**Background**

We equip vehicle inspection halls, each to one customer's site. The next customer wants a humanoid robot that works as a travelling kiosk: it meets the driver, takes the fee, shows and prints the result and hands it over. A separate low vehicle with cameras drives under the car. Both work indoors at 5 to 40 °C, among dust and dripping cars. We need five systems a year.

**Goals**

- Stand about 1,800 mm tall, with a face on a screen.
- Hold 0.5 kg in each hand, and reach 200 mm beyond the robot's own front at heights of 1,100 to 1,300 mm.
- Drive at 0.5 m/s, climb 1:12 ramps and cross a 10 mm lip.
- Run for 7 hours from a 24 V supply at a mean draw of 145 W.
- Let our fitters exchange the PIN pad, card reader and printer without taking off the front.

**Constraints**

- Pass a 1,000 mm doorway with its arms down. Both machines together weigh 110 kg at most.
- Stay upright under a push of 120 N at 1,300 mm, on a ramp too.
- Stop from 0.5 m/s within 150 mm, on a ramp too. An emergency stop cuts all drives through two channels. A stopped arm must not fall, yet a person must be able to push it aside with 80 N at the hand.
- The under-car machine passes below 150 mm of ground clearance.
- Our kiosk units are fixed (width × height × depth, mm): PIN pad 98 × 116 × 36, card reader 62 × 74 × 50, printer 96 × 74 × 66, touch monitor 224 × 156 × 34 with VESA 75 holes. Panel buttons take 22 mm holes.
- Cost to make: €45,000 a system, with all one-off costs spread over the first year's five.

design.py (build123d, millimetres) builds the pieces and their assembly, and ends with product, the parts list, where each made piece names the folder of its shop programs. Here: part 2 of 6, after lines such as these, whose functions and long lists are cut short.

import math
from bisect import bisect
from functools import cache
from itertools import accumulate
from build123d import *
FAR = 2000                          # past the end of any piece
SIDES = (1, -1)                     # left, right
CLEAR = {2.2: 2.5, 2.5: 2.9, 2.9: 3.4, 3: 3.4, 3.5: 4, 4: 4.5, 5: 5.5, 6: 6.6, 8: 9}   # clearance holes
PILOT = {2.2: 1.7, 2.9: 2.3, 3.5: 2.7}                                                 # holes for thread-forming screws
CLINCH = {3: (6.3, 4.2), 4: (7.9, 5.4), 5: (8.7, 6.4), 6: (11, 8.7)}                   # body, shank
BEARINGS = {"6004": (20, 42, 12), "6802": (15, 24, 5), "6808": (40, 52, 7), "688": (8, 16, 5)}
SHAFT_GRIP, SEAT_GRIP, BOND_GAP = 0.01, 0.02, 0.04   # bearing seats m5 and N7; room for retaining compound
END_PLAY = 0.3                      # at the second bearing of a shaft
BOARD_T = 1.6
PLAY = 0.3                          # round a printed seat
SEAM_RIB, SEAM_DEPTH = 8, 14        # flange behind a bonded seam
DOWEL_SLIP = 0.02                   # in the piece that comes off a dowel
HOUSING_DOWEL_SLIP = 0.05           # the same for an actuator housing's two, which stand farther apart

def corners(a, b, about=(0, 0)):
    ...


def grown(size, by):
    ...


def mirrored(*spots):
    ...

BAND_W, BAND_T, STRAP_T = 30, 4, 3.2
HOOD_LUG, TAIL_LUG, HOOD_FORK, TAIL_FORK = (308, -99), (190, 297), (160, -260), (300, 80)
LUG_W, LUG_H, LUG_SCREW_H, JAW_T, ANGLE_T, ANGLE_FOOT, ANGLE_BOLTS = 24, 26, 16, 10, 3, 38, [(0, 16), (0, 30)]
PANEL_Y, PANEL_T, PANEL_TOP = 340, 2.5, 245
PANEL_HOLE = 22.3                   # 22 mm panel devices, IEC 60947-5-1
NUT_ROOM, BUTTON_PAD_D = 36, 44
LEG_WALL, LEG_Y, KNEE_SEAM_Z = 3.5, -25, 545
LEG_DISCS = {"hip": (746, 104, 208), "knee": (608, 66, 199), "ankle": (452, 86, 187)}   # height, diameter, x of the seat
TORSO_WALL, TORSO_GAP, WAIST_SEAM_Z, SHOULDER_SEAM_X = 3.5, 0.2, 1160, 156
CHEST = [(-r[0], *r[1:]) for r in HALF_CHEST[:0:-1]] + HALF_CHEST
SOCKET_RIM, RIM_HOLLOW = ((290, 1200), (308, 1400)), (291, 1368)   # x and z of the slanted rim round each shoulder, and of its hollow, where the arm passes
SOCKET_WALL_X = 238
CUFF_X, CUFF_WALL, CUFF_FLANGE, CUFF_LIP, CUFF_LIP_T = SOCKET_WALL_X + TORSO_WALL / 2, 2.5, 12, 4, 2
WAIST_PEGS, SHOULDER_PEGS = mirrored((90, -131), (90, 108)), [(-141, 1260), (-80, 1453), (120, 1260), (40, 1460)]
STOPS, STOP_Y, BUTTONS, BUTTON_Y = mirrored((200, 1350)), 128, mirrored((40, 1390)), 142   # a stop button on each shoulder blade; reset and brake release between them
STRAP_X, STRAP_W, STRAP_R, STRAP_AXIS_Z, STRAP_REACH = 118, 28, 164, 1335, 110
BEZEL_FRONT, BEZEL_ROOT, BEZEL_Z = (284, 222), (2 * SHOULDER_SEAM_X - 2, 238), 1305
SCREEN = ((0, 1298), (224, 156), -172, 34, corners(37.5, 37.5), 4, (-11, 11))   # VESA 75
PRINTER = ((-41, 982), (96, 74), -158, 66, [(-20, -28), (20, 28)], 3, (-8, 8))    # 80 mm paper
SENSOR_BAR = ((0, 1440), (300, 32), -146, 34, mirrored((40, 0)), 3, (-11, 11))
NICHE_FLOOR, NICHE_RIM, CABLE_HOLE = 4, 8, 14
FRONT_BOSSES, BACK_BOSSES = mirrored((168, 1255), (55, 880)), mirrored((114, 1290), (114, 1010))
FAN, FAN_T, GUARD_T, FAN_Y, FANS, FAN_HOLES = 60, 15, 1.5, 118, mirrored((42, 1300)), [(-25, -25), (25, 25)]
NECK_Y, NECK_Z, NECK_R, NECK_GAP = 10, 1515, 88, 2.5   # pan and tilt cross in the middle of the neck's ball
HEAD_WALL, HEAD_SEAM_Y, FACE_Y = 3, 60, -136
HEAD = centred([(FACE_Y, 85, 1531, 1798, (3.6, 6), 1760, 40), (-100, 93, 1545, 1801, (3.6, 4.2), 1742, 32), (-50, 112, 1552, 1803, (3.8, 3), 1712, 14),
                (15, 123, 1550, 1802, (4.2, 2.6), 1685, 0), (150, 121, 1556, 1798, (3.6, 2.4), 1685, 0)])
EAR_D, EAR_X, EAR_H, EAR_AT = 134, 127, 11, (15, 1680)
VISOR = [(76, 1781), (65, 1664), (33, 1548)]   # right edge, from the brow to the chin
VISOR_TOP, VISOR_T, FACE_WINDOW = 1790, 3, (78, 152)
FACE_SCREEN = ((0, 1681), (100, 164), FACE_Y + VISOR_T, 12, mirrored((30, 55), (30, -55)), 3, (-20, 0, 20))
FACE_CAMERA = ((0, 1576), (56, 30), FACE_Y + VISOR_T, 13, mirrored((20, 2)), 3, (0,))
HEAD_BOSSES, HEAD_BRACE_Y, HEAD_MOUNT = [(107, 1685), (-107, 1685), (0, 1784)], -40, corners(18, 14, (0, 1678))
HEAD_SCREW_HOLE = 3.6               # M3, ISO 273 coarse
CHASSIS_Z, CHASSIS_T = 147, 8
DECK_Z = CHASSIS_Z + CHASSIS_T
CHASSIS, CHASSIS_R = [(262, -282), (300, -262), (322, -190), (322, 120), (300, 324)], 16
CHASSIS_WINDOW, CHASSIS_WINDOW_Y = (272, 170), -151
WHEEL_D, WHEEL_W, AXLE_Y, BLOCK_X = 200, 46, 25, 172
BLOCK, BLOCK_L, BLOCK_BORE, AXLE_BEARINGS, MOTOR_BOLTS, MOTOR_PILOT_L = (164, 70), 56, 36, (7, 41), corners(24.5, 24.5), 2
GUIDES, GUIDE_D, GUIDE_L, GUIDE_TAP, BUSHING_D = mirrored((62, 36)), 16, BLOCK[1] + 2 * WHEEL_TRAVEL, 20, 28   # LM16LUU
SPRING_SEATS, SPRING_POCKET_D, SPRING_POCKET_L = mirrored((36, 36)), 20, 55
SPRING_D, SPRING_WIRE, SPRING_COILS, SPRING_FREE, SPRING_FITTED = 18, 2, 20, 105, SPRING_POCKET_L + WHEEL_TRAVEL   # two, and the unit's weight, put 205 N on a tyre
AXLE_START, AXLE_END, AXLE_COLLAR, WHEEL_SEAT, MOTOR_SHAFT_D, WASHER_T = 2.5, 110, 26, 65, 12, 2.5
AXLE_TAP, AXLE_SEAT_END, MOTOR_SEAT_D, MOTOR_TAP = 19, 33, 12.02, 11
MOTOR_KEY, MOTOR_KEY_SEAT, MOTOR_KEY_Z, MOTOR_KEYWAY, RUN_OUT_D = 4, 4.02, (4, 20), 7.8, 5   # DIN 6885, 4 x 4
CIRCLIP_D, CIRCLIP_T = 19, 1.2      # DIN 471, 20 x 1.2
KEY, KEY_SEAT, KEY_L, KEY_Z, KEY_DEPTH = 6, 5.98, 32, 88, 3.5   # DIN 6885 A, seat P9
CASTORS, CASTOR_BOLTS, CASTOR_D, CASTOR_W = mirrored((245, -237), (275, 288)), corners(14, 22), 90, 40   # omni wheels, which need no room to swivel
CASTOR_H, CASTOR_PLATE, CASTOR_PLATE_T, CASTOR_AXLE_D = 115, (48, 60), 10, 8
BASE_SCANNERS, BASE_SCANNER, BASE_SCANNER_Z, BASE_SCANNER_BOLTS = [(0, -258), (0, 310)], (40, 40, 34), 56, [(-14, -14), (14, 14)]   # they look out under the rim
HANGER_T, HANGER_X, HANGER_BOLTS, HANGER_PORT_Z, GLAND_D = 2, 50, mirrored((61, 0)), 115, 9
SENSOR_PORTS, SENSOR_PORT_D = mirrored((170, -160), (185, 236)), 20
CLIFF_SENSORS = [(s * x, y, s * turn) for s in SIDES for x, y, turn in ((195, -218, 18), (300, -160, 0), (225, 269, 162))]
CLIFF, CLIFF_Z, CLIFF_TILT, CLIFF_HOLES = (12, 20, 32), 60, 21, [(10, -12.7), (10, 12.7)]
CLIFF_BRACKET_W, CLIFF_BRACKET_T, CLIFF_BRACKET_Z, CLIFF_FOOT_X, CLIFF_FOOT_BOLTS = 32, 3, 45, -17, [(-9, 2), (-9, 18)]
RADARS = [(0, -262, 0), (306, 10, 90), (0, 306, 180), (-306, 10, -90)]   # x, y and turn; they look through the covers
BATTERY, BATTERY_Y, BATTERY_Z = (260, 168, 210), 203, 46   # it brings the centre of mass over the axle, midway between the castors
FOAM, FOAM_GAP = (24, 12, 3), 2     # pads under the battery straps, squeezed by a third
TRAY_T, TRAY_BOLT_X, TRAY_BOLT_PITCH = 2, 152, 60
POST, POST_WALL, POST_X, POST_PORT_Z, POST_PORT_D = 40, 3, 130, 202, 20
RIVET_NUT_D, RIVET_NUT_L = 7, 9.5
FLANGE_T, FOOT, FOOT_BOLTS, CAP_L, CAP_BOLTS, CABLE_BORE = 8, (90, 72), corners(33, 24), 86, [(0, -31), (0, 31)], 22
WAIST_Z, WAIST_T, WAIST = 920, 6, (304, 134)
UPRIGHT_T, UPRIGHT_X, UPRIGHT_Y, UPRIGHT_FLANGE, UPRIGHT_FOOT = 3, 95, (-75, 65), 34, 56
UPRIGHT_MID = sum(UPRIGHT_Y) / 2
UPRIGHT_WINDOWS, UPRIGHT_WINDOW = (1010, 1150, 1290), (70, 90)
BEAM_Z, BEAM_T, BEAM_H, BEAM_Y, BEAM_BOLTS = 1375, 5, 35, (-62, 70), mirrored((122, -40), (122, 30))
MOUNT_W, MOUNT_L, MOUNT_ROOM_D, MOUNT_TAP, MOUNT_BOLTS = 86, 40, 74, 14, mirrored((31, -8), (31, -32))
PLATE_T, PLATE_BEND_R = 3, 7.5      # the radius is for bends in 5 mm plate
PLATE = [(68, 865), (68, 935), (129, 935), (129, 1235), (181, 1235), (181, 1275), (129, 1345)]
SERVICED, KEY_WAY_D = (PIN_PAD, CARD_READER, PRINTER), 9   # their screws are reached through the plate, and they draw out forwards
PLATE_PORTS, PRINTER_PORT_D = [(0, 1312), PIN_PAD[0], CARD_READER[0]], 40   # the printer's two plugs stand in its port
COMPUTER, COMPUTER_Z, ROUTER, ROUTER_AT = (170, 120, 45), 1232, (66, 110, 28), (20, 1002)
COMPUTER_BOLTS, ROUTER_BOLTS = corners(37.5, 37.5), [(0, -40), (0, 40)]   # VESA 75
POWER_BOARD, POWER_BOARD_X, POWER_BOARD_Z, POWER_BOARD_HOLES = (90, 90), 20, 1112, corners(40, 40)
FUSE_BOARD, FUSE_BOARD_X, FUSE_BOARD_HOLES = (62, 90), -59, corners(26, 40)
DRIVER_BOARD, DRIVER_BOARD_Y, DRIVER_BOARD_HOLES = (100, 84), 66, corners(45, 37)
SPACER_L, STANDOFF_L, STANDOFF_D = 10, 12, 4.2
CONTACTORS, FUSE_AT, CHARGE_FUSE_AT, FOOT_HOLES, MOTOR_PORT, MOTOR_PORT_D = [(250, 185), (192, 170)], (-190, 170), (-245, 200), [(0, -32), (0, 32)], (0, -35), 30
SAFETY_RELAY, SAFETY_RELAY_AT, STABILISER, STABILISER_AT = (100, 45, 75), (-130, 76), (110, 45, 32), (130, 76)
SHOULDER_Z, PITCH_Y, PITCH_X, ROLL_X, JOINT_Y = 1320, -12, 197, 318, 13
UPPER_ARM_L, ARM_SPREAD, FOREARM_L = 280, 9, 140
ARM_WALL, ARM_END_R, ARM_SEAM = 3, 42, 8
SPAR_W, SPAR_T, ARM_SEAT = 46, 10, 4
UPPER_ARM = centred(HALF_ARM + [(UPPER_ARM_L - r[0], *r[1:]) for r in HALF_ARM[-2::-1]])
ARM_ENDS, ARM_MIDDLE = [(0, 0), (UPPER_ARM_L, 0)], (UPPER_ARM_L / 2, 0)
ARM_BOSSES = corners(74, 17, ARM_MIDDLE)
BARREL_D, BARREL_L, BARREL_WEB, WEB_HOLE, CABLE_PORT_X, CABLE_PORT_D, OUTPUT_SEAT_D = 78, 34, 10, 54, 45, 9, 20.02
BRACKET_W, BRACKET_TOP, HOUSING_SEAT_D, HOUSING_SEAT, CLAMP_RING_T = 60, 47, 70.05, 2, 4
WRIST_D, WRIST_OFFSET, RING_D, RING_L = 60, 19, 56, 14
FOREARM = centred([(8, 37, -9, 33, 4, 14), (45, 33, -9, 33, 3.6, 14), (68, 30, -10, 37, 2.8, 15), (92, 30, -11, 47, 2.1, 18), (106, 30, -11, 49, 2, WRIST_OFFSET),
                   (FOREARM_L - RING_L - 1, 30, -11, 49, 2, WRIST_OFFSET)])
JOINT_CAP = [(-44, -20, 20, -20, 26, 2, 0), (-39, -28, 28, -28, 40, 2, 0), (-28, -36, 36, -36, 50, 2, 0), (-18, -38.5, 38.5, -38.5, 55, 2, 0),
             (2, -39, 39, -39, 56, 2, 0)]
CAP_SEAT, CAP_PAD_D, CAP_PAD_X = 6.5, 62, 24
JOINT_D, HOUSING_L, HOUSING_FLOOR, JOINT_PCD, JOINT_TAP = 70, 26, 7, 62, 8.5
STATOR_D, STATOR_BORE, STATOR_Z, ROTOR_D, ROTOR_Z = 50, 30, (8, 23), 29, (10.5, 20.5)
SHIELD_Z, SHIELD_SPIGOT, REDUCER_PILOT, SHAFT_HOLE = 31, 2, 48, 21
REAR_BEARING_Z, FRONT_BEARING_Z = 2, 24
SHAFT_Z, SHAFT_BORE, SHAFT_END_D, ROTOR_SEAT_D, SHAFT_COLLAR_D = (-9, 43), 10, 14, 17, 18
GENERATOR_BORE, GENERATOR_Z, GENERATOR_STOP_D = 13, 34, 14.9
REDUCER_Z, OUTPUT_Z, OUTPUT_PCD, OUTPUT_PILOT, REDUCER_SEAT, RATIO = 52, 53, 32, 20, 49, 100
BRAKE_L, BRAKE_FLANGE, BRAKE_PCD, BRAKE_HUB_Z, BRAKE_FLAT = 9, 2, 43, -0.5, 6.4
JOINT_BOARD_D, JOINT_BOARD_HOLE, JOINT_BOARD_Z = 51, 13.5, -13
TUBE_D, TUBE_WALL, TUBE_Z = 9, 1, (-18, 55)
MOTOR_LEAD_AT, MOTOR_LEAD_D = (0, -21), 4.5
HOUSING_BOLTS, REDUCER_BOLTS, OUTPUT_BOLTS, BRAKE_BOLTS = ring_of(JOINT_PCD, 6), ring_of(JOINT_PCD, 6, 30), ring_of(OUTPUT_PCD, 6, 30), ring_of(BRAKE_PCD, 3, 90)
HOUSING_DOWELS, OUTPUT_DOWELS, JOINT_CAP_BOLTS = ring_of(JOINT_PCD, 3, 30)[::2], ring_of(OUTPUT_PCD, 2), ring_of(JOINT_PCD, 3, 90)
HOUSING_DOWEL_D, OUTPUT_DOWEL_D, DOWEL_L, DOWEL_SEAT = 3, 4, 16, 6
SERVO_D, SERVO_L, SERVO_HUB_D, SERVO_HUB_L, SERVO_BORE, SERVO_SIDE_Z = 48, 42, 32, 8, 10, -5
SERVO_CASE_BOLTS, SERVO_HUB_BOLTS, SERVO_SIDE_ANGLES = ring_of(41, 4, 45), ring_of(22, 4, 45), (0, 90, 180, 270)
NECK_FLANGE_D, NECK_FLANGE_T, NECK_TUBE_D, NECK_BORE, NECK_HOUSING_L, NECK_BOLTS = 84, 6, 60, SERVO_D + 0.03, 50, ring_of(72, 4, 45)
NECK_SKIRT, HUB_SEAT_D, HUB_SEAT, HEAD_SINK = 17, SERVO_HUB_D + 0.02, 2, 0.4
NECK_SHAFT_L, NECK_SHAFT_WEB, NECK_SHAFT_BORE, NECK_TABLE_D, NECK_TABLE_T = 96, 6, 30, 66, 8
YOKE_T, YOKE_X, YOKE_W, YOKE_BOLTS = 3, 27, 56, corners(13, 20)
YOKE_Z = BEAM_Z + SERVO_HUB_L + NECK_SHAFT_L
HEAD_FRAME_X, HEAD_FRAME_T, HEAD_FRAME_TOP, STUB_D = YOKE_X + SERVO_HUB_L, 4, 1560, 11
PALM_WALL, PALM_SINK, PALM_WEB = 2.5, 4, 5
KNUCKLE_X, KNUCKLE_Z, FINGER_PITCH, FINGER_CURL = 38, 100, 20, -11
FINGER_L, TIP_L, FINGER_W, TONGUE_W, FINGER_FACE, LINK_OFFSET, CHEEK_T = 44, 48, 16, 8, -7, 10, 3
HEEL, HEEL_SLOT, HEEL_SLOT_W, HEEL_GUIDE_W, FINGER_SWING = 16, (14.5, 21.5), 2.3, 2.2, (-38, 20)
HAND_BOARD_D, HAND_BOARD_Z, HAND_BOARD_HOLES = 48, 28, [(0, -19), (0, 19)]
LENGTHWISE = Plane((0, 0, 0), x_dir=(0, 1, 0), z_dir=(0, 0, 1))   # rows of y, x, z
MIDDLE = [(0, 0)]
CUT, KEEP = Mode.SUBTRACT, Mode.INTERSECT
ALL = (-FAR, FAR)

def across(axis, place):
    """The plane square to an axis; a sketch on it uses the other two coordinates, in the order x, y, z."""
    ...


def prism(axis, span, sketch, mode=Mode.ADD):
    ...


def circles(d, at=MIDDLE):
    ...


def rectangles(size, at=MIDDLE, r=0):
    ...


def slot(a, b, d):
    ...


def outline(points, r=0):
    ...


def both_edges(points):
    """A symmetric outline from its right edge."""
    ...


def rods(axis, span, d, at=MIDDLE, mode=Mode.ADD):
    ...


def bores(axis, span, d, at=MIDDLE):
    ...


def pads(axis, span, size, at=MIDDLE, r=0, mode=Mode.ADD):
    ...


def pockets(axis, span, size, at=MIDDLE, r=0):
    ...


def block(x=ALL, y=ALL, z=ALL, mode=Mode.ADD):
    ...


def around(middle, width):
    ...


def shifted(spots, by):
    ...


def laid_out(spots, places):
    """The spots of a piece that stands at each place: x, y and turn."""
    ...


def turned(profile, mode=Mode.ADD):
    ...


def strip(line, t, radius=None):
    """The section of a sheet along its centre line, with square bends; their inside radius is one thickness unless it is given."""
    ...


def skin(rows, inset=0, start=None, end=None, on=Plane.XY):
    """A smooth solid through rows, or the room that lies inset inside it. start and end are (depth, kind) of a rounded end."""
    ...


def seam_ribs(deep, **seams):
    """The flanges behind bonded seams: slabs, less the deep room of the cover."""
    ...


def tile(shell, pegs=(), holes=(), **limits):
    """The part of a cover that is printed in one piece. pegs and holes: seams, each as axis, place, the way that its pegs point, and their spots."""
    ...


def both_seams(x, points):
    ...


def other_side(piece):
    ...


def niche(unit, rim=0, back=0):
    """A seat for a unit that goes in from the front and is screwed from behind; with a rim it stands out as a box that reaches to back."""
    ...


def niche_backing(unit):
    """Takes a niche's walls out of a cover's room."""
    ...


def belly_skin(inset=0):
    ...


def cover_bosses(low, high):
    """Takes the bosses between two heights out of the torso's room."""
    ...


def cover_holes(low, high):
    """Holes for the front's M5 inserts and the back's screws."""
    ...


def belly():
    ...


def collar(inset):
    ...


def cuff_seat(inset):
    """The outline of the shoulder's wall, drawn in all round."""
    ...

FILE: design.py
@cache
def chest():
    with BuildPart() as cavity:
        add(skin(CHEST, TORSO_WALL))
        add(belly_skin(TORSO_WALL))
        add(collar(TORSO_WALL))
        add(seam_ribs([skin(CHEST, SEAM_DEPTH), belly_skin(SEAM_DEPTH)], x=(-SHOULDER_SEAM_X, SHOULDER_SEAM_X), z=(WAIST_SEAM_Z,)), mode=CUT)
        cover_bosses(WAIST_SEAM_Z, FAR)
        niche_backing(SENSOR_BAR)
        for s in SIDES:
            block(x=sorted((s * (CUFF_X - TORSO_WALL), s * FAR)), mode=CUT)
        pockets("y", (FAN_Y, FAR), (FAN + 4, FAN + 4), FANS, 6)   # fan ducts
        rods("y", (FAN_Y - 1, FAN_Y + 16), FAN - 3, FANS)
        with BuildSketch(*(Plane.YZ.offset(s * STRAP_X) for s in SIDES)):   # the wall goes on under the straps' seats
            add(rectangles((2 * (STRAP_REACH + TORSO_WALL), 100), [(0, STRAP_AXIS_Z + 160)]))
            add(circles(2 * (STRAP_R - TORSO_WALL), [(0, STRAP_AXIS_Z)]), mode=CUT)
        extrude(amount=STRAP_W / 2 + TORSO_WALL, both=True, mode=CUT)
    with BuildPart() as shell:
        add(skin(CHEST))
        add(belly_skin())
        add(collar(0))
        for s in SIDES:
            with BuildSketch(Plane.YZ.offset(s * STRAP_X)):
                add(circles(2 * STRAP_R, [(0, STRAP_AXIS_Z)]))
                add(rectangles((2 * STRAP_REACH + 2, 200), [(0, STRAP_AXIS_Z + 160)]), mode=KEEP)
            extrude(amount=STRAP_W / 2 + 6, both=True)
        with BuildSketch(*(Plane.YZ.offset(s * STRAP_X) for s in SIDES)):   # seats of the straps
            add(rectangles((2 * STRAP_REACH + 1, 100), [(0, STRAP_AXIS_Z + 160)]))
            add(circles(2 * STRAP_R + 0.1, [(0, STRAP_AXIS_Z)]), mode=CUT)
        extrude(amount=STRAP_W / 2 + PLAY, both=True, mode=CUT)
        for places, y in ((STOPS, STOP_Y), (BUTTONS, BUTTON_Y)):
            rods("y", (UPRIGHT_Y[1], y), BUTTON_PAD_D, places)
        add(cavity.part, mode=CUT)
        for places, y in ((STOPS, STOP_Y), (BUTTONS, BUTTON_Y)):
            bores("y", (UPRIGHT_Y[1], y - PANEL_T), NUT_ROOM, places)
            bores("y", (UPRIGHT_Y[1], FAR), PANEL_HOLE, places)
        loft([across("y", y) * rectangles(size, [(0, BEZEL_Z)], r) for y, size, r in
              ((SCREEN[2], BEZEL_FRONT, 14), (SCREEN[2] + 8, grown(BEZEL_FRONT, 6), 18), (SENSOR_BAR[2], BEZEL_ROOT, 20), (-88, BEZEL_ROOT, 20))], ruled=True)
        pockets("y", (SCREEN[2] + SCREEN[3] + NICHE_FLOOR, -80), grown(BEZEL_ROOT, -6), [(0, BEZEL_Z)], 14)
        niche(SCREEN)
        niche(SENSOR_BAR)
        block(z=(0, WAIST_SEAM_Z), mode=CUT)
        bores("z", (NECK_Z - 45, FAR), 2 * (NECK_R + NECK_GAP), [(0, NECK_Y)])
        block(x=(-CUFF_X, CUFF_X), mode=KEEP)
        for s in SIDES:
            prism("x", around(s * (CUFF_X + CUFF_WALL / 2), CUFF_WALL), cuff_seat(CUFF_FLANGE))
            prism("x", around(s * (CUFF_X + CUFF_WALL + CUFF_LIP_T / 2), CUFF_LIP_T), cuff_seat(CUFF_FLANGE - CUFF_LIP))
            prism("x", around(s * (CUFF_X + 10), 20), cuff_seat(CUFF_FLANGE + TORSO_WALL), CUT)
        bores("x", around(0, 2 * SOCKET_WALL_X + 10), JOINT_D + 5, [(PITCH_Y, SHOULDER_Z)])
        cover_holes(WAIST_SEAM_Z, FAR)
        pockets("y", (FAN_Y + 12, FAR), (38, 5), [(x, z + 9 * k) for x, z in FANS for k in range(-2, 3)], 2)
        bores("y", (FAN_Y - 1, FAN_Y + 13), PILOT[3.5], [p for fan in FANS for p in shifted(FAN_HOLES, fan)])
    return shell.part


FRONT, BACK = (-FAR, -TORSO_GAP), (TORSO_GAP, FAR)


def make_belly_front():
    return tile(belly(), holes=[("z", WAIST_SEAM_Z, -1, WAIST_PEGS[::2])], y=FRONT)


def make_belly_back():
    return tile(belly(), holes=[("z", WAIST_SEAM_Z, -1, WAIST_PEGS[1::2])], y=BACK)


def make_chest_front():
    return tile(chest(), [*both_seams(SHOULDER_SEAM_X, SHOULDER_PEGS[:2]), ("z", WAIST_SEAM_Z, -1, WAIST_PEGS[::2])], x=(-SHOULDER_SEAM_X, SHOULDER_SEAM_X), y=FRONT)


def make_chest_back():
    return tile(chest(), [*both_seams(SHOULDER_SEAM_X, SHOULDER_PEGS[2:]), ("z", WAIST_SEAM_Z, -1, WAIST_PEGS[1::2])], x=(-SHOULDER_SEAM_X, SHOULDER_SEAM_X), y=BACK)


@cache
def make_shoulder_front_left():
    return tile(chest(), holes=[("x", SHOULDER_SEAM_X, 1, SHOULDER_PEGS[:2])], x=(SHOULDER_SEAM_X, FAR), y=FRONT)


def make_shoulder_front_right():
    return other_side(make_shoulder_front_left())


@cache
def make_shoulder_back_left():
    return tile(chest(), holes=[("x", SHOULDER_SEAM_X, 1, SHOULDER_PEGS[2:])], x=(SHOULDER_SEAM_X, FAR), y=BACK)


def make_shoulder_back_right():
    return other_side(make_shoulder_back_left())


def cuff_form(inset):
    """The shoulder beyond its wall as a solid, or the room inside the cuff."""
    (x0, z0), (x1, z1) = SOCKET_RIM
    root = CUFF_X + inset
    with BuildPart() as form:
        add(skin(CHEST, inset))
        prism("y", ALL, outline([(root, z0 - 50), (x0, z0 - 50), (x0, z0), RIM_HOLLOW, (x1, z1), (x1, z1 + 50), (root, z1 + 50)]), KEEP)
        if inset:
            prism("x", (CUFF_X, root), cuff_seat(CUFF_FLANGE))
    return form.part


def make_shoulder_cuff():
    """Of 40 Shore A; the right one is the same piece, turned round."""
    with BuildPart() as cuff:
        add(cuff_form(0))
        add(cuff_form(CUFF_WALL), mode=CUT)
    return cuff.part


def make_collar_strap():
    with BuildPart() as strap:
        rods("x", around(0, STRAP_W), 2 * (STRAP_R + STRAP_T))
        bores("x", ALL, 2 * STRAP_R + 0.2)
        block(y=(-STRAP_REACH, -TORSO_GAP), z=(0, FAR), mode=KEEP)
    return strap.part


# ---------------------------------------------------------------- head

def neck(inset):
    """A ball zone that turns in the collar, and the flare above it."""
    r, zone = NECK_R - inset, math.radians(23)
    low, high = [(r * math.cos(zone), NECK_Z + s * r * math.sin(zone)) for s in (-1, 1)]
    with BuildPart() as part:
        with BuildSketch(Plane.XZ.offset(-NECK_Y)):
            with BuildLine():
                ThreePointArc(low, (r, NECK_Z), high)
                Polyline(high, (r, NECK_Z + 85), (0, NECK_Z + 85), (0, low[1] - inset), (low[0] - 0.4 * inset, low[1] - inset), *[low] * bool(inset))
            make_face()
        revolve(axis=Axis((0, NECK_Y, 0), (0, 0, 1)))
    return part.part


def visor_outline(play=0):
    brow, cheek, chin = [(x + play, z) for x, z in VISOR]
    chin = (chin[0], chin[1] - play)
    flip = lambda p: (-p[0], p[1])
    with BuildSketch() as sketch:
        with BuildLine():
            ThreePointArc(brow, cheek, chin)
            Line(chin, flip(chin))
            ThreePointArc(flip(chin), flip(cheek), flip(brow))
            ThreePointArc(flip(brow), (0, VISOR_TOP + play), brow)
        make_face()
        fillet(sketch.vertices(), 16)
    return sketch.sketch


@cache
def head():
    form = dict(start=(6, "flat"), end=(120, "dome"), on=LENGTHWISE)
    brace = sum(z for _, z in HEAD_MOUNT) / len(HEAD_MOUNT)
    with BuildPart() as cavity:
        add(skin(HEAD, HEAD_WALL, **form))
        add(neck(HEAD_WALL))
        block(y=(-FAR, FACE_Y + VISOR_T + HEAD_WALL), mode=CUT)
        niche_backing(FACE_SCREEN)
        niche_backing(FACE_CAMERA)
        block(y=(HEAD_BRACE_Y - 10, HEAD_BRACE_Y), z=around(brace, 44), mode=CUT)
        bores("y", (HEAD_SEAM_Y - 16, FAR), 16, HEAD_BOSSES)
    with BuildPart() as shell:
        add(skin(HEAD, **form))
        add(neck(0))
        rods("x", (-EAR_X, EAR_X), EAR_D + 6, [EAR_AT])
        add(cavity.part, mode=CUT)
        prism("y", (FACE_Y - 1, FACE_Y + VISOR_T), visor_outline(PLAY), CUT)
        niche(FACE_SCREEN)
        niche(FACE_CAMERA)
        bores("y", (HEAD_BRACE_Y - 8, HEAD_BRACE_Y + 1), 5, HEAD_MOUNT)   # M4 inserts
    return shell.part


def make_head_front():
    with BuildPart() as part:
        add(tile(head(), y=(-FAR, HEAD_SEAM_Y)))
        bores("y", (HEAD_SEAM_Y - 8, FAR), 4, HEAD_BOSSES)   # M3 inserts
    return part.part


def make_head_back():
    with BuildPart() as part:
        add(tile(head(), y=(HEAD_SEAM_Y, FAR)))
        bores("y", (0, FAR), HEAD_SCREW_HOLE, HEAD_BOSSES)
        bores("y", (HEAD_SEAM_Y + 6, FAR), 7, HEAD_BOSSES)
    return part.part


def make_visor():
    with BuildPart() as visor:
        prism("z", (0, VISOR_T), visor_outline())
        (_, z), (w, h) = FACE_SCREEN[0], FACE_WINDOW
        prism("z", ALL, slot((0, z - (h - w) / 2), (0, z + (h - w) / 2), w), CUT)
        pockets("z", ALL, grown(FACE_CAMERA[1], -1), [FACE_CAMERA[0]], 5)
    return visor.part


def make_ear_pod():
    with BuildPart() as pod:
        with BuildSketch(Plane.XZ):
            with BuildLine():
                crown = ThreePointArc((EAR_D / 2, 3), (EAR_D / 4, EAR_H - 2), (0, EAR_H))
                Polyline(crown @ 1, (0, EAR_H - 3), (EAR_D / 4, EAR_H - 5), (EAR_D / 2 - 14, 2), (EAR_D / 2 - 14, 0), (EAR_D / 2, 0), crown @ 0)
            make_face()
        revolve(axis=Axis.Z)
    return pod.part


# ---------------------------------------------------------------- chassis and frame

GUIDE_SCREWS = [(s * (BLOCK_X + z), AXLE_Y + s * x) for s in SIDES for x, z in GUIDES]
HANGER_SCREWS = [p for middle in BASE_SCANNERS for p in shifted(HANGER_BOLTS, middle)]
MOUNT_SCREWS = [(s * (PITCH_X + z), PITCH_Y + x) for s in SIDES for x, z in MOUNT_BOLTS]
FOOT_SCREWS = [p for s in SIDES for p in shifted(FOOT_BOLTS, (s * POST_X, LEG_Y))]
CAP_SCREWS = [p for s in SIDES for p in shifted(CAP_BOLTS, (s * POST_X, LEG_Y))]
CASTOR_SCREWS = [p for castor in CASTORS for p in shifted(CASTOR_BOLTS, castor)]
TRAY_SCREWS = corners(TRAY_BOLT_X, TRAY_BOLT_PITCH, (0, BATTERY_Y))
STRAP_SCREWS = mirrored((TRAY_BOLT_X, BATTERY_Y))
DRIVER_SPACERS = shifted(DRIVER_BOARD_HOLES, (0, DRIVER_BOARD_Y))
POWER_SCREWS = [p for middle in (*CONTACTORS, FUSE_AT, CHARGE_FUSE_AT, SAFETY_RELAY_AT, STABILISER_AT) for p in shifted(FOOT_HOLES, middle)]
RADAR_HOLES = [(y, x) for x, y in FOOT_HOLES]
RADAR_SCREWS, CLIFF_SCREWS = laid_out(RADAR_HOLES, RADARS), laid_out(CLIFF_FOOT_BOLTS, CLIFF_SENSORS)
ANGLE_SCREWS = mirrored(*shifted(ANGLE_BOLTS, HOOD_LUG), *shifted([(x, -y) for x, y in ANGLE_BOLTS], TAIL_LUG))
CHASSIS_TAPS = {8: FOOT_SCREWS, 6: TRAY_SCREWS + STRAP_SCREWS, 5: ANGLE_SCREWS + HANGER_SCREWS, 4: POWER_SCREWS + RADAR_SCREWS + CLIFF_SCREWS, 3: DRIVER_SPACERS}
POWER_SPACERS = shifted(POWER_BOARD_HOLES, (POWER_BOARD_X, POWER_BOARD_Z)) + shifted(FUSE_BOARD_HOLES, (FUSE_BOARD_X, POWER_BOARD_Z))
UPRIGHT_NUTS = [z for x, z in BACK_BOSSES if x > 0]
UPRIGHT_NUT_X = BACK_BOSSES[0][0]


def make_chassis():
    with BuildPart() as plate:
        span = (0, CHASSIS_T)
        prism("z", span, outline(both_edges(CHASSIS), CHASSIS_R))
        pockets("z", span, CHASSIS_WINDOW, [(0, CHASSIS_WINDOW_Y)], CHASSIS_R)
        pockets("z", span, (BATTERY[0] + 12, BATTERY[1] + 2), [(0, BATTERY_Y)], 2)
        pockets("z", span, (WHEEL_W + 12, WHEEL_D), mirrored((BLOCK_X + WHEEL_SEAT + WHEEL_W / 2, AXLE_Y)), 6)
        bores("z", span, MOTOR_PORT_D, [MOTOR_PORT])
        bores("z", span, SENSOR_PORT_D, SENSOR_PORTS)
        bores("z", span, CLEAR[6], CASTOR_SCREWS)
        bores("z", span, CLEAR[8], GUIDE_SCREWS)
        for d, spots in CHASSIS_TAPS.items():
            bores("z", span, d, spots)
    return plate.part


def make_cover_angle():
    """Stands on the chassis behind a cover's lug."""
    with BuildPart() as angle:
        prism("x", around(0, LUG_W), strip([(ANGLE_T / 2, LUG_H), (ANGLE_T / 2, ANGLE_T / 2), (ANGLE_FOOT, ANGLE_T / 2)], ANGLE_T))
        bores("y", ALL, CLINCH[5][1], [(0, LUG_SCREW_H)])
        bores("z", ALL, CLEAR[5], ANGLE_BOLTS)
    return angle.part


def hat(half, low, high, reach, t):
    """A hat section whose crown lies at high and whose brims lie at low; all are centre lines."""
    return strip([(-reach, low), (-half, low), (-half, high), (half, high), (half, low), (reach, low)], t)


def make_battery_tray():
    with BuildPart() as tray:
        prism("y", around(BATTERY_Y, BATTERY[1] - 4), hat(BATTERY[0] / 2 + 1 + TRAY_T / 2, DECK_Z + TRAY_T / 2, BATTERY_Z - TRAY_T / 2, TRAY_BOLT_X + 12, TRAY_T))
        bores("z", ALL, CLEAR[6], TRAY_SCREWS + STRAP_SCREWS)
    return tray.part


def make_battery_strap():
    with BuildPart() as strap:
        prism("y", around(BATTERY_Y, 40), hat(BATTERY[0] / 2 + 1 + TRAY_T / 2, DECK_Z + 1.5 * TRAY_T, BATTERY_Z + BATTERY[2] + FOAM_GAP + TRAY_T / 2, TRAY_BOLT_X + 12, TRAY_T))
        bores("z", ALL, CLEAR[6], STRAP_SCREWS)
    return strap.part


def make_scanner_hanger():
    with BuildPart() as hanger:
        prism("y", around(0, BASE_SCANNER[1]), hat(HANGER_X, CHASSIS_Z - HANGER_T / 2, BASE_SCANNER_Z + HANGER_T / 2, HANGER_BOLTS[0][0] + 9, HANGER_T))
        bores("z", ALL, CLEAR[5], HANGER_BOLTS)
        bores("z", ALL, CLEAR[3], BASE_SCANNER_BOLTS)
        bores("z", ALL, CABLE_HOLE)
        bores("x", (-FAR, 0), SENSOR_PORT_D, [(0, HANGER_PORT_Z)])
    return hanger.part


def make_cliff_bracket():
    """Hangs a cliff sensor under the chassis; its holes set the beam's slant."""
    t = CLIFF_BRACKET_T
    leg, foot = (CLIFF[0] + t) / 2, CHASSIS_Z - t / 2
    with BuildPart() as bracket:
        prism("y", around(CLIFF[1] / 2, CLIFF_BRACKET_W), strip([(CLIFF_FOOT_X, foot), (leg, foot), (leg, CLIFF_BRACKET_Z)], t))
        bores("x", ALL, CLEAR[3], laid_out(CLIFF_HOLES, [(0, CLIFF_Z, CLIFF_TILT)]))
        bores("z", ALL, CLEAR[4], CLIFF_FOOT_BOLTS)
    return bracket.part


def make_castor_riser():
    with BuildPart() as riser:
        pads("z", (CASTOR_H, CHASSIS_Z), CASTOR_PLATE)
        bores("z", ALL, CLEAR[6], CASTOR_BOLTS)
    return riser.part


# The wheel's bearing is pressed onto the axle by its inner ring, the motor's is bonded; then both slide into one H7 bore.
AXLE_BORE, BEARING_D, BEARING_W = BEARINGS["6004"]
AXLE_D, AXLE_SLIP_D, AXLE_SEAT_D, BLOCK_SEAT = AXLE_BORE + SHAFT_GRIP, AXLE_BORE - 0.03, BEARING_D + 0.02, AXLE_BEARINGS[1] + BEARING_W


def make_bearing_block():
    """Along z from the motor's face; it slides along y, which is up, on two guide shafts."""
    seat = AXLE_SEAT_D
    with BuildPart() as part:
        pads("z", (0, BLOCK_L), BLOCK)
        turned([(0, 0), (seat + 1, 0), (seat, 0.5), (seat, BLOCK_SEAT), (BLOCK_BORE, BLOCK_SEAT), (BLOCK_BORE, BLOCK_L), (0, BLOCK_L)], CUT)
        bores("z", (0, MOTOR_TAP), 5, MOTOR_BOLTS)
        bores("z", (0, MOTOR_TAP + 3), 4.2, MOTOR_BOLTS)
        bores("y", ALL, BUSHING_D + BOND_GAP, GUIDES)
        bores("y", (BLOCK[1] / 2 - SPRING_POCKET_L, FAR), SPRING_POCKET_D, SPRING_SEATS)
        chamfer(part.faces().sort_by(Axis.Y)[-1].edges().filter_by(GeomType.CIRCLE), 0.5)
    return part.part


def plain_ring(d, bore, span):
    return [(bore, span[0]), (d, span[0]), (d, span[1], 0.3), (bore, span[1], 0.3)]


RUN_OUT_Z = MOTOR_KEY_Z[1] + 2
CIRCLIP_Z = AXLE_BEARINGS[0] - CIRCLIP_T
AXLE = [(MOTOR_SEAT_D, AXLE_START, 0.5), (AXLE_SLIP_D, AXLE_START, 0.5), (AXLE_SLIP_D, CIRCLIP_Z - 0.1), (CIRCLIP_D, CIRCLIP_Z - 0.1), (CIRCLIP_D, CIRCLIP_Z + CIRCLIP_T),
        (AXLE_SLIP_D, CIRCLIP_Z + CIRCLIP_T), (AXLE_SLIP_D, AXLE_BEARINGS[1] - 1), (AXLE_D, AXLE_BEARINGS[1]), (AXLE_D, BLOCK_SEAT), (AXLE_COLLAR, BLOCK_SEAT),
        (AXLE_COLLAR, WHEEL_SEAT), (19.98, WHEEL_SEAT), (19.98, AXLE_END, 1), (8, AXLE_END),
        (8, AXLE_END - AXLE_TAP), (6.8, AXLE_END - AXLE_TAP), (6.8, AXLE_END - AXLE_TAP - 4), (0, AXLE_END - AXLE_TAP - 5.2), (0, AXLE_SEAT_END + 2.7),
        (MOTOR_SHAFT_D - 0.2, AXLE_SEAT_END + 0.55), (MOTOR_SHAFT_D - 0.2, AXLE_SEAT_END), (MOTOR_SEAT_D, AXLE_SEAT_END)]
AXLE_SPACER = plain_ring(AXLE_COLLAR, AXLE_BORE + 0.1, (AXLE_BEARINGS[0] + BEARING_W, AXLE_BEARINGS[1]))
BEARING_RING = plain_ring(BEARING_D - 0.05, BLOCK_BORE, (MOTOR_PILOT_L + END_PLAY, AXLE_BEARINGS[0]))


def key_outline(wide=KEY):
    return slot((0, KEY_Z - (KEY_L - KEY) / 2), (0, KEY_Z + (KEY_L - KEY) / 2), wide)


def make_axle():
    with BuildPart() as axle:
        turned(AXLE)
        prism("y", (-FAR, KEY_DEPTH - 10), key_outline(KEY_SEAT), CUT)
        block((0, MOTOR_KEYWAY), around(0, MOTOR_KEY_SEAT), (0, RUN_OUT_Z), CUT)
        bores("x", (0, FAR), RUN_OUT_D, [(0, RUN_OUT_Z)])   # where the slotting tool runs out
    return axle.part


def make_axle_spacer():
    """Between the inner rings."""
    with BuildPart() as part:
        turned(AXLE_SPACER)
    return part.part


def make_bearing_ring():
    """Between the motor's pilot and the outer ring."""
    with BuildPart() as part:
        turned(BEARING_RING)
    return part.part

def make_wheel_spring():
    return sleeve(SPRING_D, SPRING_D - 2 * SPRING_WIRE, (0, SPRING_FITTED))


POST_Z, LEG_BOLTS = (DECK_Z + FLANGE_T, WAIST_Z - FLANGE_T), [(0, z) for z, _, _ in LEG_DISCS.values()]


def make_leg_post():
    """Square tube, with its rivet nuts towards +x and a cable port on both sides; the right one is turned round."""
    with BuildPart() as post:
        pads("z", POST_Z, (POST, POST), r=2 * POST_WALL)
        pockets("z", POST_Z, grown((POST, POST), -POST_WALL), r=POST_WALL)
        bores("x", (0, FAR), RIVET_NUT_D, LEG_BOLTS)
        bores("y", ALL, POST_PORT_D, [(0, POST_PORT_Z)])
    return post.part


def make_post_foot():
    with BuildPart() as foot:
        pads("z", (0, FLANGE_T), FOOT, r=8)
        bores("z", ALL, CLEAR[8], FOOT_BOLTS)
    return foot.part


def make_post_cap():
    with BuildPart() as cap:
        pads("z", (0, FLANGE_T), (POST, CAP_L), r=6)
        bores("z", ALL, CABLE_BORE)
        bores("z", ALL, 8, CAP_BOLTS)
    return cap.part


def make_waist_clamp():
    """Holds an upright's foot down right up to its bend; about the post."""
    inner = UPRIGHT_X + 2 * UPRIGHT_T + 1 - POST_X
    with BuildPart() as clamp:
        pads("z", (0, FLANGE_T), (POST / 2 - inner, CAP_L), [((POST / 2 + inner) / 2, 0)], 4)
        bores("z", ALL, CABLE_BORE)
        bores("z", ALL, CLEAR[8], CAP_BOLTS)
    return clamp.part


def make_waist_plate():
    with BuildPart() as plate:
        pads("z", (0, WAIST_T), WAIST, [(0, UPRIGHT_MID)], 16)
        pockets("z", ALL, (120, 70), [(0, UPRIGHT_MID)], 15)
        bores("z", ALL, CABLE_BORE, mirrored((POST_X, LEG_Y)))
        bores("z", ALL, CLEAR[8], CAP_SCREWS)
    return plate.part


@cache
def make_upright_left():
    """A folded pan between waist and shoulders."""
    t, web, (front, back) = UPRIGHT_T, UPRIGHT_X + UPRIGHT_T / 2, UPRIGHT_Y
    low, high, edge = WAIST_Z + WAIST_T, BEAM_Z, UPRIGHT_X + UPRIGHT_FLANGE
    foot = UPRIGHT_X + UPRIGHT_FOOT
    with BuildPart() as pan:
        prism("y", (front + 2 * t, back - 2 * t), strip([(foot, low + t / 2), (web, low + t / 2), (web, high - t / 2), (edge + 8, high - t / 2)], t))
        prism("z", (low + 30, high - 20), strip([(edge, front + t / 2), (web, front + t / 2), (web, back - t / 2), (edge, back - t / 2)], t))
        for z in (low + 30 - 2, high - 20 + 2):   # bend reliefs
            pockets("x", (0, UPRIGHT_X + 2 * t), (10, 4), [(front + 2 * t, z), (back - 2 * t, z)])
        pockets("x", ALL, UPRIGHT_WINDOW, [(UPRIGHT_MID, z) for z in UPRIGHT_WINDOWS], 20)
        bores("z", (0, low + 2 * t), CLEAR[8], [p for p in CAP_SCREWS if p[0] > 0])
        bores("z", (0, low + 2 * t), CABLE_BORE, [(POST_X, LEG_Y)])
        bores("z", (high - 2 * t, FAR), CLINCH[6][1], [p for p in BEAM_BOLTS if p[0] > 0])
        bores("y", ALL, CLINCH[5][1], [(UPRIGHT_NUT_X, z) for z in UPRIGHT_NUTS])
    return pan.part


def make_upright_right():
    return other_side(make_upright_left())


def make_electronics_plate():
    with BuildPart() as plate:
        span = (0, PLATE_T)
        prism("z", span, outline(both_edges(PLATE), 6))
        bores("z", span, CLEAR[5], FRONT_BOSSES + BACK_BOSSES)
        bores("z", span, CLEAR[4], shifted(COMPUTER_BOLTS, (0, COMPUTER_Z)) + shifted(ROUTER_BOLTS, ROUTER_AT))
        bores("z", span, STANDOFF_D, POWER_SPACERS)
        bores("z", span, CABLE_BORE, PLATE_PORTS)
        bores("z", span, PRINTER_PORT_D, [PRINTER[0]])
        bores("z", span, KEY_WAY_D, [p for unit in SERVICED for p in shifted(unit[4], unit[0])])
    return plate.part


def make_shoulder_beam():
    """A channel, open at the top."""
    t, top = BEAM_T, BEAM_Z + BEAM_H
    front, back = BEAM_Y[0] + t / 2, BEAM_Y[1] - t / 2
    with BuildPart() as beam:
        prism("x", around(0, 2 * (PITCH_X + HOUSING_SEAT)), strip([(front, top), (front, BEAM_Z + t / 2), (back, BEAM_Z + t / 2), (back, top)], t, PLATE_BEND_R))
        bores("z", ALL, NECK_TUBE_D + 0.5, [(0, NECK_Y)])
        bores("z", ALL, 4, shifted(NECK_BOLTS, (0, NECK_Y)))
        bores("z", ALL, CLEAR[6], BEAM_BOLTS + MOUNT_SCREWS)
    return beam.part


def housing_seat():
    """Centres and clocks an actuator whose back lies at z = 0."""
    turned([(0, 0), (HOUSING_SEAT_D, 0), (HOUSING_SEAT_D, HOUSING_SEAT - 0.4), (HOUSING_SEAT_D + 0.8, HOUSING_SEAT), (0, HOUSING_SEAT)], CUT)
    bores("z", (-BARREL_WEB, 0), WEB_HOLE)
    bores("z", (-BARREL_WEB, 0), CLEAR[3], HOUSING_BOLTS)
    bores("z", (-BARREL_WEB, 0), HOUSING_DOWEL_D + HOUSING_DOWEL_SLIP, HOUSING_DOWELS)


MOUNT_TOP = BEAM_Z - SHOULDER_Z


def mount_outline():
    with BuildSketch() as sketch:
        Circle(MOUNT_W / 2)
        Rectangle(MOUNT_W, MOUNT_TOP, align=(Align.CENTER, Align.MIN))
    return sketch.sketch


def make_shoulder_mount():
    """A cup behind the pitch actuator's housing; its top, +y, is bolted under the beam."""
    with BuildPart() as mount:
        prism("z", (-MOUNT_L, HOUSING_SEAT), mount_outline())
        bores("z", (-FAR, -BARREL_WEB), MOUNT_ROOM_D)
        housing_seat()
        bores("y", (MOUNT_TOP - MOUNT_TAP, FAR), 6, MOUNT_BOLTS)
        bores("y", (MOUNT_TOP - MOUNT_TAP - 3, FAR), 5, MOUNT_BOLTS)
    return mount.part


# ---------------------------------------------------------------- neck

# The housing's bore centres the pan servo's case in line with the bearing's seat, and the shaft sits on the servo's hub.
# The bearing is pressed onto the shaft; its outer ring is bonded where it then comes to lie.
NECK_JOURNAL_D, NECK_SEAT_D, NECK_SEAT_Z = BEARINGS["6808"][0] + SHAFT_GRIP, BEARINGS["6808"][1] + BOND_GAP, NECK_HOUSING_L - BEARINGS["6808"][2]
TILT_SEAT_D = BEARINGS["688"][1] + BOND_GAP
NECK_HOUSING = [(NECK_BORE, -NECK_SKIRT, 0.5), (NECK_TUBE_D, -NECK_SKIRT, 0.5), (NECK_TUBE_D, 0), (NECK_FLANGE_D, 0, 0.5), (NECK_FLANGE_D, NECK_FLANGE_T, 0.5), (NECK_TUBE_D, NECK_FLANGE_T),
                (NECK_TUBE_D, NECK_HOUSING_L, 0.5), (NECK_SEAT_D, NECK_HOUSING_L, 0.5), (NECK_SEAT_D, NECK_SEAT_Z - END_PLAY), (NECK_BORE, NECK_SEAT_Z - END_PLAY)]
NECK_SHOULDER_Z = BEAM_T + NECK_HOUSING_L - SERVO_HUB_L
NECK_RELIEF = (39.5, NECK_SHOULDER_Z - BEARINGS["6808"][2] - 2)
NECK_SHAFT = [(SERVO_BORE, 0), (HUB_SEAT_D, 0), (HUB_SEAT_D, -HUB_SEAT, 0.3), (NECK_RELIEF[0], -HUB_SEAT, 0.5), NECK_RELIEF, (NECK_JOURNAL_D, NECK_RELIEF[1] + 1),
              (NECK_JOURNAL_D, NECK_SHOULDER_Z), (43, NECK_SHOULDER_Z), (43, NECK_SHAFT_L - NECK_TABLE_T),
              (NECK_TABLE_D, NECK_SHAFT_L - NECK_TABLE_T, 0.5), (NECK_TABLE_D, NECK_SHAFT_L, 0.5), (NECK_SHAFT_BORE, NECK_SHAFT_L, 0.5),
              (NECK_SHAFT_BORE, NECK_SHAFT_WEB), (SERVO_BORE, NECK_SHAFT_WEB)]
TILT_STUB = [(CLEAR[4], 0), (STUB_D, 0), (STUB_D, SERVO_HUB_L - YOKE_T), (7.99, SERVO_HUB_L - YOKE_T), (7.99, SERVO_HUB_L - YOKE_T + 5, 0.3), (CLEAR[4], SERVO_HUB_L - YOKE_T + 5)]


def make_neck_housing():
    with BuildPart() as part:
        turned(NECK_HOUSING)
        bores("z", ALL, CLEAR[4], NECK_BOLTS)
        with Locations(*(Plane((0, 0, SERVO_SIDE_Z - BEAM_T), z_dir=(math.cos(a), math.sin(a), 0)).offset(NECK_TUBE_D / 2 - HEAD_SINK) for a in map(math.radians, SERVO_SIDE_ANGLES))):
            CounterSinkHole(CLEAR[3] / 2, 3.36, 8, 90)
    return part.part


def make_neck_shaft():
    with BuildPart() as part:
        turned(NECK_SHAFT)
        bores("z", (0, NECK_SHAFT_WEB), CLEAR[3], SERVO_HUB_BOLTS)
        bores("z", (NECK_SHAFT_L - NECK_TABLE_T, FAR), 4, YOKE_BOLTS)
    return part.part


def make_tilt_stub():
    with BuildPart() as part:
        turned(TILT_STUB)
    return part.part


def make_neck_yoke():
    """About the middle of the neck's ball."""
    t, cheek, low, top = YOKE_T, YOKE_X + YOKE_T / 2, YOKE_Z - NECK_Z + YOKE_T / 2, SERVO_D / 2
    with BuildPart() as yoke:
        prism("y", around(0, YOKE_W), strip([(-cheek, top), (-cheek, low), (cheek, low), (cheek, top)], t))
        fillet(yoke.edges().filter_by(Axis.X).group_by(Axis.Z)[-1], 16)
        bores("x", (0, FAR), SERVO_HUB_D + 1)
        bores("x", (0, FAR), CLEAR[3], SERVO_CASE_BOLTS)
        bores("x", (-FAR, 0), CLINCH[4][1])
        bores("z", (-FAR, low + t), CLEAR[4], YOKE_BOLTS)
        bores("z", (-FAR, low + t), 20)
    return yoke.part


def make_head_frame():
    """About the middle of the neck's ball."""
    t = HEAD_FRAME_T
    cheek, top, front = HEAD_FRAME_X + t / 2, HEAD_FRAME_TOP - NECK_Z - t / 2, HEAD_BRACE_Y - NECK_Y + t / 2
    mounts = [(x, z - NECK_Z) for x, z in HEAD_MOUNT]
    with BuildPart() as frame:
        prism("y", around(0, 44), strip([(-cheek, -22), (-cheek, top), (cheek, top), (cheek, -22)], t))
        fillet(frame.edges().filter_by(Axis.X).group_by(Axis.Z)[0], 18)
        prism("x", around(0, 2 * HEAD_FRAME_X - 12), strip([(0, top), (front, top), (front, max(z for _, z in mounts) + 10)], t))
        bores("x", (0, FAR), CLEAR[3], SERVO_HUB_BOLTS)
        bores("x", (0, FAR), SERVO_BORE)
        bores("x", (-FAR, 0), TILT_SEAT_D)
        bores("y", ALL, CLEAR[4], mounts)
    return frame.part


# ---------------------------------------------------------------- joint actuator

JOURNAL_D, SEAT_D, SEAT_W = BEARINGS["6802"][0] + SHAFT_GRIP, BEARINGS["6802"][1] - SEAT_GRIP / 2, BEARINGS["6802"][2]   # the thin outer rings sit in K7 seats
JOINT_HOUSING = [(SHAFT_HOLE, 0), (JOINT_D, 0, 0.5), (JOINT_D, HOUSING_L, 0.3), (STATOR_D + 0.03, HOUSING_L, 0.5), (STATOR_D + 0.03, STATOR_Z[0]), (STATOR_D - 3, STATOR_Z[0]),
                 (STATOR_D - 3, HOUSING_FLOOR), (SEAT_D, HOUSING_FLOOR, 0.3), (SEAT_D, REAR_BEARING_Z), (SHAFT_HOLE, REAR_BEARING_Z)]
JOINT_SHIELD = [(SEAT_D, FRONT_BEARING_Z, 0.3), (STATOR_D - 0.02, HOUSING_L - SHIELD_SPIGOT, 0.5), (STATOR_D - 0.02, HOUSING_L), (JOINT_D, HOUSING_L), (JOINT_D, SHIELD_Z),
                (REDUCER_PILOT - 0.03, SHIELD_Z), (REDUCER_PILOT - 0.03, SHIELD_Z + 1.5, 0.3), (SHAFT_HOLE, SHIELD_Z + 1.5), (SHAFT_HOLE, FRONT_BEARING_Z + SEAT_W),
                (SEAT_D, FRONT_BEARING_Z + SEAT_W)]
ROTOR_SHAFT = [(SHAFT_BORE, SHAFT_Z[0]), (SHAFT_END_D - BOND_GAP, SHAFT_Z[0], 0.4), (SHAFT_END_D - BOND_GAP, BRAKE_HUB_Z), (JOURNAL_D, BRAKE_HUB_Z, 0.2), (JOURNAL_D, HOUSING_FLOOR),
               (SHAFT_COLLAR_D, HOUSING_FLOOR), (SHAFT_COLLAR_D, ROTOR_Z[0]), (ROTOR_SEAT_D - BOND_GAP, ROTOR_Z[0]), (ROTOR_SEAT_D - BOND_GAP, FRONT_BEARING_Z - END_PLAY),
               (JOURNAL_D, FRONT_BEARING_Z - END_PLAY), (JOURNAL_D, FRONT_BEARING_Z + SEAT_W + 0.5), (GENERATOR_STOP_D, FRONT_BEARING_Z + SEAT_W + 1),
               (GENERATOR_STOP_D, GENERATOR_Z), (GENERATOR_BORE + SEAT_GRIP, GENERATOR_Z), (GENERATOR_BORE + SEAT_GRIP, SHAFT_Z[1], 0.4), (SHAFT_BORE, SHAFT_Z[1])]


def make_joint_housing():
    with BuildPart() as housing:
        turned(JOINT_HOUSING)
        bores("z", (0, JOINT_TAP), 3, HOUSING_BOLTS)
        bores("z", (0, JOINT_TAP + 2), 2.5, HOUSING_BOLTS)
        bores("z", (HOUSING_L - JOINT_TAP, FAR), 3, REDUCER_BOLTS)
        bores("z", (HOUSING_L - JOINT_TAP - 2, FAR), 2.5, REDUCER_BOLTS)
        bores("z", (0, DOWEL_SEAT), HOUSING_DOWEL_D, HOUSING_DOWELS)
        bores("z", (0, DOWEL_SEAT + 1), HOUSING_DOWEL_D - 0.1, HOUSING_DOWELS)
        bores("z", (0, HOUSING_FLOOR), 2.5, BRAKE_BOLTS)
        bores("z", (0, HOUSING_FLOOR), MOTOR_LEAD_D, [MOTOR_LEAD_AT])
    return housing.part


def make_joint_shield():
    with BuildPart() as shield:
        turned(JOINT_SHIELD)
        bores("z", ALL, CLEAR[3], REDUCER_BOLTS)
    return shield.part


def make_rotor_shaft():
    with BuildPart() as shaft:
        turned(ROTOR_SHAFT)
        block(y=(-FAR, -BRAKE_FLAT), z=(-FAR, BRAKE_HUB_Z), mode=CUT)   # drives the brake's hub
    return shaft.part


def sleeve(d, bore, span):
    with BuildPart() as part:
        rods("z", span, d)
        bores("z", span, bore)
    return part.part


def make_cable_tube():
    return sleeve(TUBE_D, TUBE_D - 2 * TUBE_WALL, TUBE_Z)


def make_joint_board():
    with BuildPart() as board:
        rods("z", (0, BOARD_T), JOINT_BOARD_D)
        bores("z", ALL, JOINT_BOARD_HOLE)
        bores("z", ALL, 2.7, BRAKE_BOLTS)
        bores("z", ALL, 7, [(0, 0.5 - JOINT_BOARD_D / 2)])   # way for the motor's leads
    return board.part


def plain_board(size, holes):
    with BuildPart() as board:
        pads("z", (0, BOARD_T), size, r=3)
        bores("z", ALL, 3.2, holes)
    return board.part


def make_power_board():
    return plain_board(POWER_BOARD, POWER_BOARD_HOLES)


def make_fuse_board():
    return plain_board(FUSE_BOARD, FUSE_BOARD_HOLES)


def make_driver_board():
    return plain_board(DRIVER_BOARD, DRIVER_BOARD_HOLES)


def make_hand_board():
    with BuildPart() as board:
        rods("z", (0, BOARD_T), HAND_BOARD_D)
        bores("z", ALL, 2.4, HAND_BOARD_HOLES)
    return board.part


# ---------------------------------------------------------------- arms

BRACKET_X, BRACKET_Z = ROLL_X - PITCH_X - OUTPUT_Z, JOINT_Y - PITCH_Y
WRIST_FACE = FOREARM_L - PALM_SINK
CLAMP_RING_Z = -BARREL_WEB - CLAMP_RING_T


def in_flange(points):
    """The output's holes in the shoulder bracket's flange."""
    return [(y, BRACKET_Z + z) for z, y in points]


def bracket_outline():
    with BuildSketch() as sketch:
        Circle(BARREL_D / 2)
        Rectangle(BRACKET_X, BRACKET_W, align=(Align.MIN, Align.CENTER))
        fillet([v for v in sketch.vertices() if 0 < v.X < BARREL_D / 2], 12)
    return sketch.sketch


def make_shoulder_bracket():
    """Behind the roll actuator's housing; x points at the pitch actuator."""
    flange = (BRACKET_X - BARREL_WEB, BRACKET_X)
    with BuildPart() as bracket:
        prism("z", (-BARREL_WEB, HOUSING_SEAT), bracket_outline())
        block(flange, around(0, BRACKET_W), (0, BRACKET_TOP))
        housing_seat()
        bores("z", ALL, CABLE_PORT_D, [(CABLE_PORT_X, 0)])
        bores("x", flange, OUTPUT_SEAT_D, in_flange(MIDDLE))
        bores("x", flange, CLEAR[4], in_flange(OUTPUT_BOLTS))
        bores("x", flange, OUTPUT_DOWEL_D + DOWEL_SLIP, in_flange(OUTPUT_DOWELS))
    return bracket.part


def make_shoulder_sleeve():
    return sleeve(BARREL_D, JOINT_D + PLAY, (HOUSING_SEAT, BARREL_L))


def make_clamp_ring():
    """Spreads the housing screws' force, and carries the cap."""
    with BuildPart() as ring:
        rods("z", (0, CLAMP_RING_T), JOINT_D)
        bores("z", ALL, WEB_HOLE)
        bores("z", ALL, CLEAR[3], HOUSING_BOLTS)
        bores("z", ALL, 3, JOINT_CAP_BOLTS)
    return ring.part


def make_joint_cap():
    with BuildPart() as cavity:
        add(skin(JOINT_CAP, ARM_WALL - 0.5, on=Plane((0, 0, 0), x_dir=(0, 0, 1), z_dir=(1, 0, 0))))
        bores("z", (-FAR, CLAMP_RING_Z), 9.4, JOINT_CAP_BOLTS)
    with BuildPart() as cap:
        add(skin(JOINT_CAP, on=Plane((0, 0, 0), x_dir=(0, 0, 1), z_dir=(1, 0, 0))))
        add(cavity.part, mode=CUT)
        block(z=(-BARREL_WEB, FAR), mode=CUT)
        bores("z", ALL, CLEAR[3], JOINT_CAP_BOLTS)
        bores("z", (-FAR, CLAMP_RING_Z - CAP_SEAT), 6.2, JOINT_CAP_BOLTS)
    return cap.part


SPAR_BOLTS, SPAR_DOWELS = [[p for end in ARM_ENDS for p in shifted(holes, end)] for holes in (OUTPUT_BOLTS, OUTPUT_DOWELS)]


def make_arm_spar():
    """Carries the arm from the roll actuator's output to the elbow's."""
    with BuildPart() as spar:
        prism("z", (0, SPAR_T), slot(*ARM_ENDS, SPAR_W))
        bores("z", ALL, OUTPUT_SEAT_D, ARM_ENDS)
        bores("z", ALL, CLEAR[4], SPAR_BOLTS)
        bores("z", ALL, OUTPUT_DOWEL_D + DOWEL_SLIP, SPAR_DOWELS)
        bores("z", ALL, CLEAR[3], ARM_BOSSES)
        bores("z", ALL, 3, [ARM_MIDDLE])
    return spar.part


@cache
def upper_arm():
    """The shell round the spar, along x from the roll actuator's output face; z points to the front."""
    ends = dict(start=(ARM_END_R, "disc"), end=(ARM_END_R, "disc"))
    with BuildPart() as cavity:
        add(skin(UPPER_ARM, ARM_WALL, **ends))
        bores("z", (-FAR, 0), JOINT_D + 8, ARM_ENDS)
        bores("z", (-FAR, 0), 11, [*ARM_BOSSES, ARM_MIDDLE])
        bores("z", (SPAR_T, FAR), 11, ARM_BOSSES)
    with BuildPart() as link:
        add(skin(UPPER_ARM, **ends))
        add(cavity.part, mode=CUT)
        bores("z", (-FAR, 0), JOINT_D + 2, ARM_ENDS)
    return link.part


def make_upper_arm():
    with BuildPart() as link:
        add(tile(upper_arm(), z=(-FAR, ARM_SEAM)))
        bores("z", ALL, CLEAR[3], [*ARM_BOSSES, ARM_MIDDLE])
        bores("z", (-FAR, -ARM_SEAT), 6.4, [*ARM_BOSSES, ARM_MIDDLE])
    return link.part


def make_upper_arm_cover():
    with BuildPart() as cover:
        add(tile(upper_arm(), z=(ARM_SEAM, FAR)))
        bores("z", (0, SPAR_T + 7), 4, ARM_BOSSES)   # M3 inserts
    return cover.part


def make_forearm():
    """Along x from the back of the elbow actuator's housing; z points to the front."""
    wrist, end = [(0, WRIST_OFFSET)], FOREARM_L - 1
    with BuildPart() as cavity:
        add(skin(FOREARM, ARM_WALL))
        block(x=(BARREL_D / 2, WRIST_FACE - SERVO_L - 2), z=(0, FAR), mode=KEEP)
    with BuildPart() as link:
        add(skin(FOREARM))
        rods("z", (-BARREL_WEB, BARREL_L), BARREL_D)
        rods("x", (end - RING_L - 2, end), RING_D, wrist)
        rods("z", (-BARREL_WEB, 0), CAP_PAD_D, [(CAP_PAD_X, 0)])   # seat of the cap
        add(cavity.part, mode=CUT)
        bores("z", (0, FAR), JOINT_D + PLAY)
        bores("z", ALL, WEB_HOLE)
        bores("z", ALL, CLEAR[3], HOUSING_BOLTS)
        bores("z", ALL, HOUSING_DOWEL_D + HOUSING_DOWEL_SLIP, HOUSING_DOWELS)
        bores("z", (-FAR, 2), 10, [(CABLE_PORT_X + 1, 0)])
        bores("x", (WRIST_FACE - SERVO_L, FAR), SERVO_D + PLAY, wrist)
        bores("x", (WRIST_FACE - SERVO_L - 4, FAR), SERVO_D - 10, wrist)
        with Locations(*(Plane((WRIST_FACE + SERVO_SIDE_Z, 0, WRIST_OFFSET), x_dir=(1, 0, 0), z_dir=(0, math.cos(a), math.sin(a))).offset(RING_D / 2 - HEAD_SINK)
                         for a in map(math.radians, SERVO_SIDE_ANGLES))):
            CounterSinkHole(CLEAR[3] / 2, 3.36, 6, 90)
    return link.part


def make_wrist_ring():
    return sleeve(WRIST_D, RING_D + 0.2, (-RING_L - 1, -1))


# ---------------------------------------------------------------- hands

FINGERS = [(1, 0), (-1, FINGER_PITCH), (-1, -FINGER_PITCH)]   # side and y of thumb and fingers
LINK_PINS, FINGER_PINS = [(0, 0), (LINK_OFFSET, 0)], [(0, 0), (0, FINGER_L)]
DRIVE_X = KNUCKLE_X - HEEL
ROD_Z = KNUCKLE_Z + HEEL * math.tan(math.radians(FINGER_CURL))
HEEL_GUIDE_Z = [KNUCKLE_Z + HEEL * math.tan(math.radians(a)) for a in FINGER_SWING]
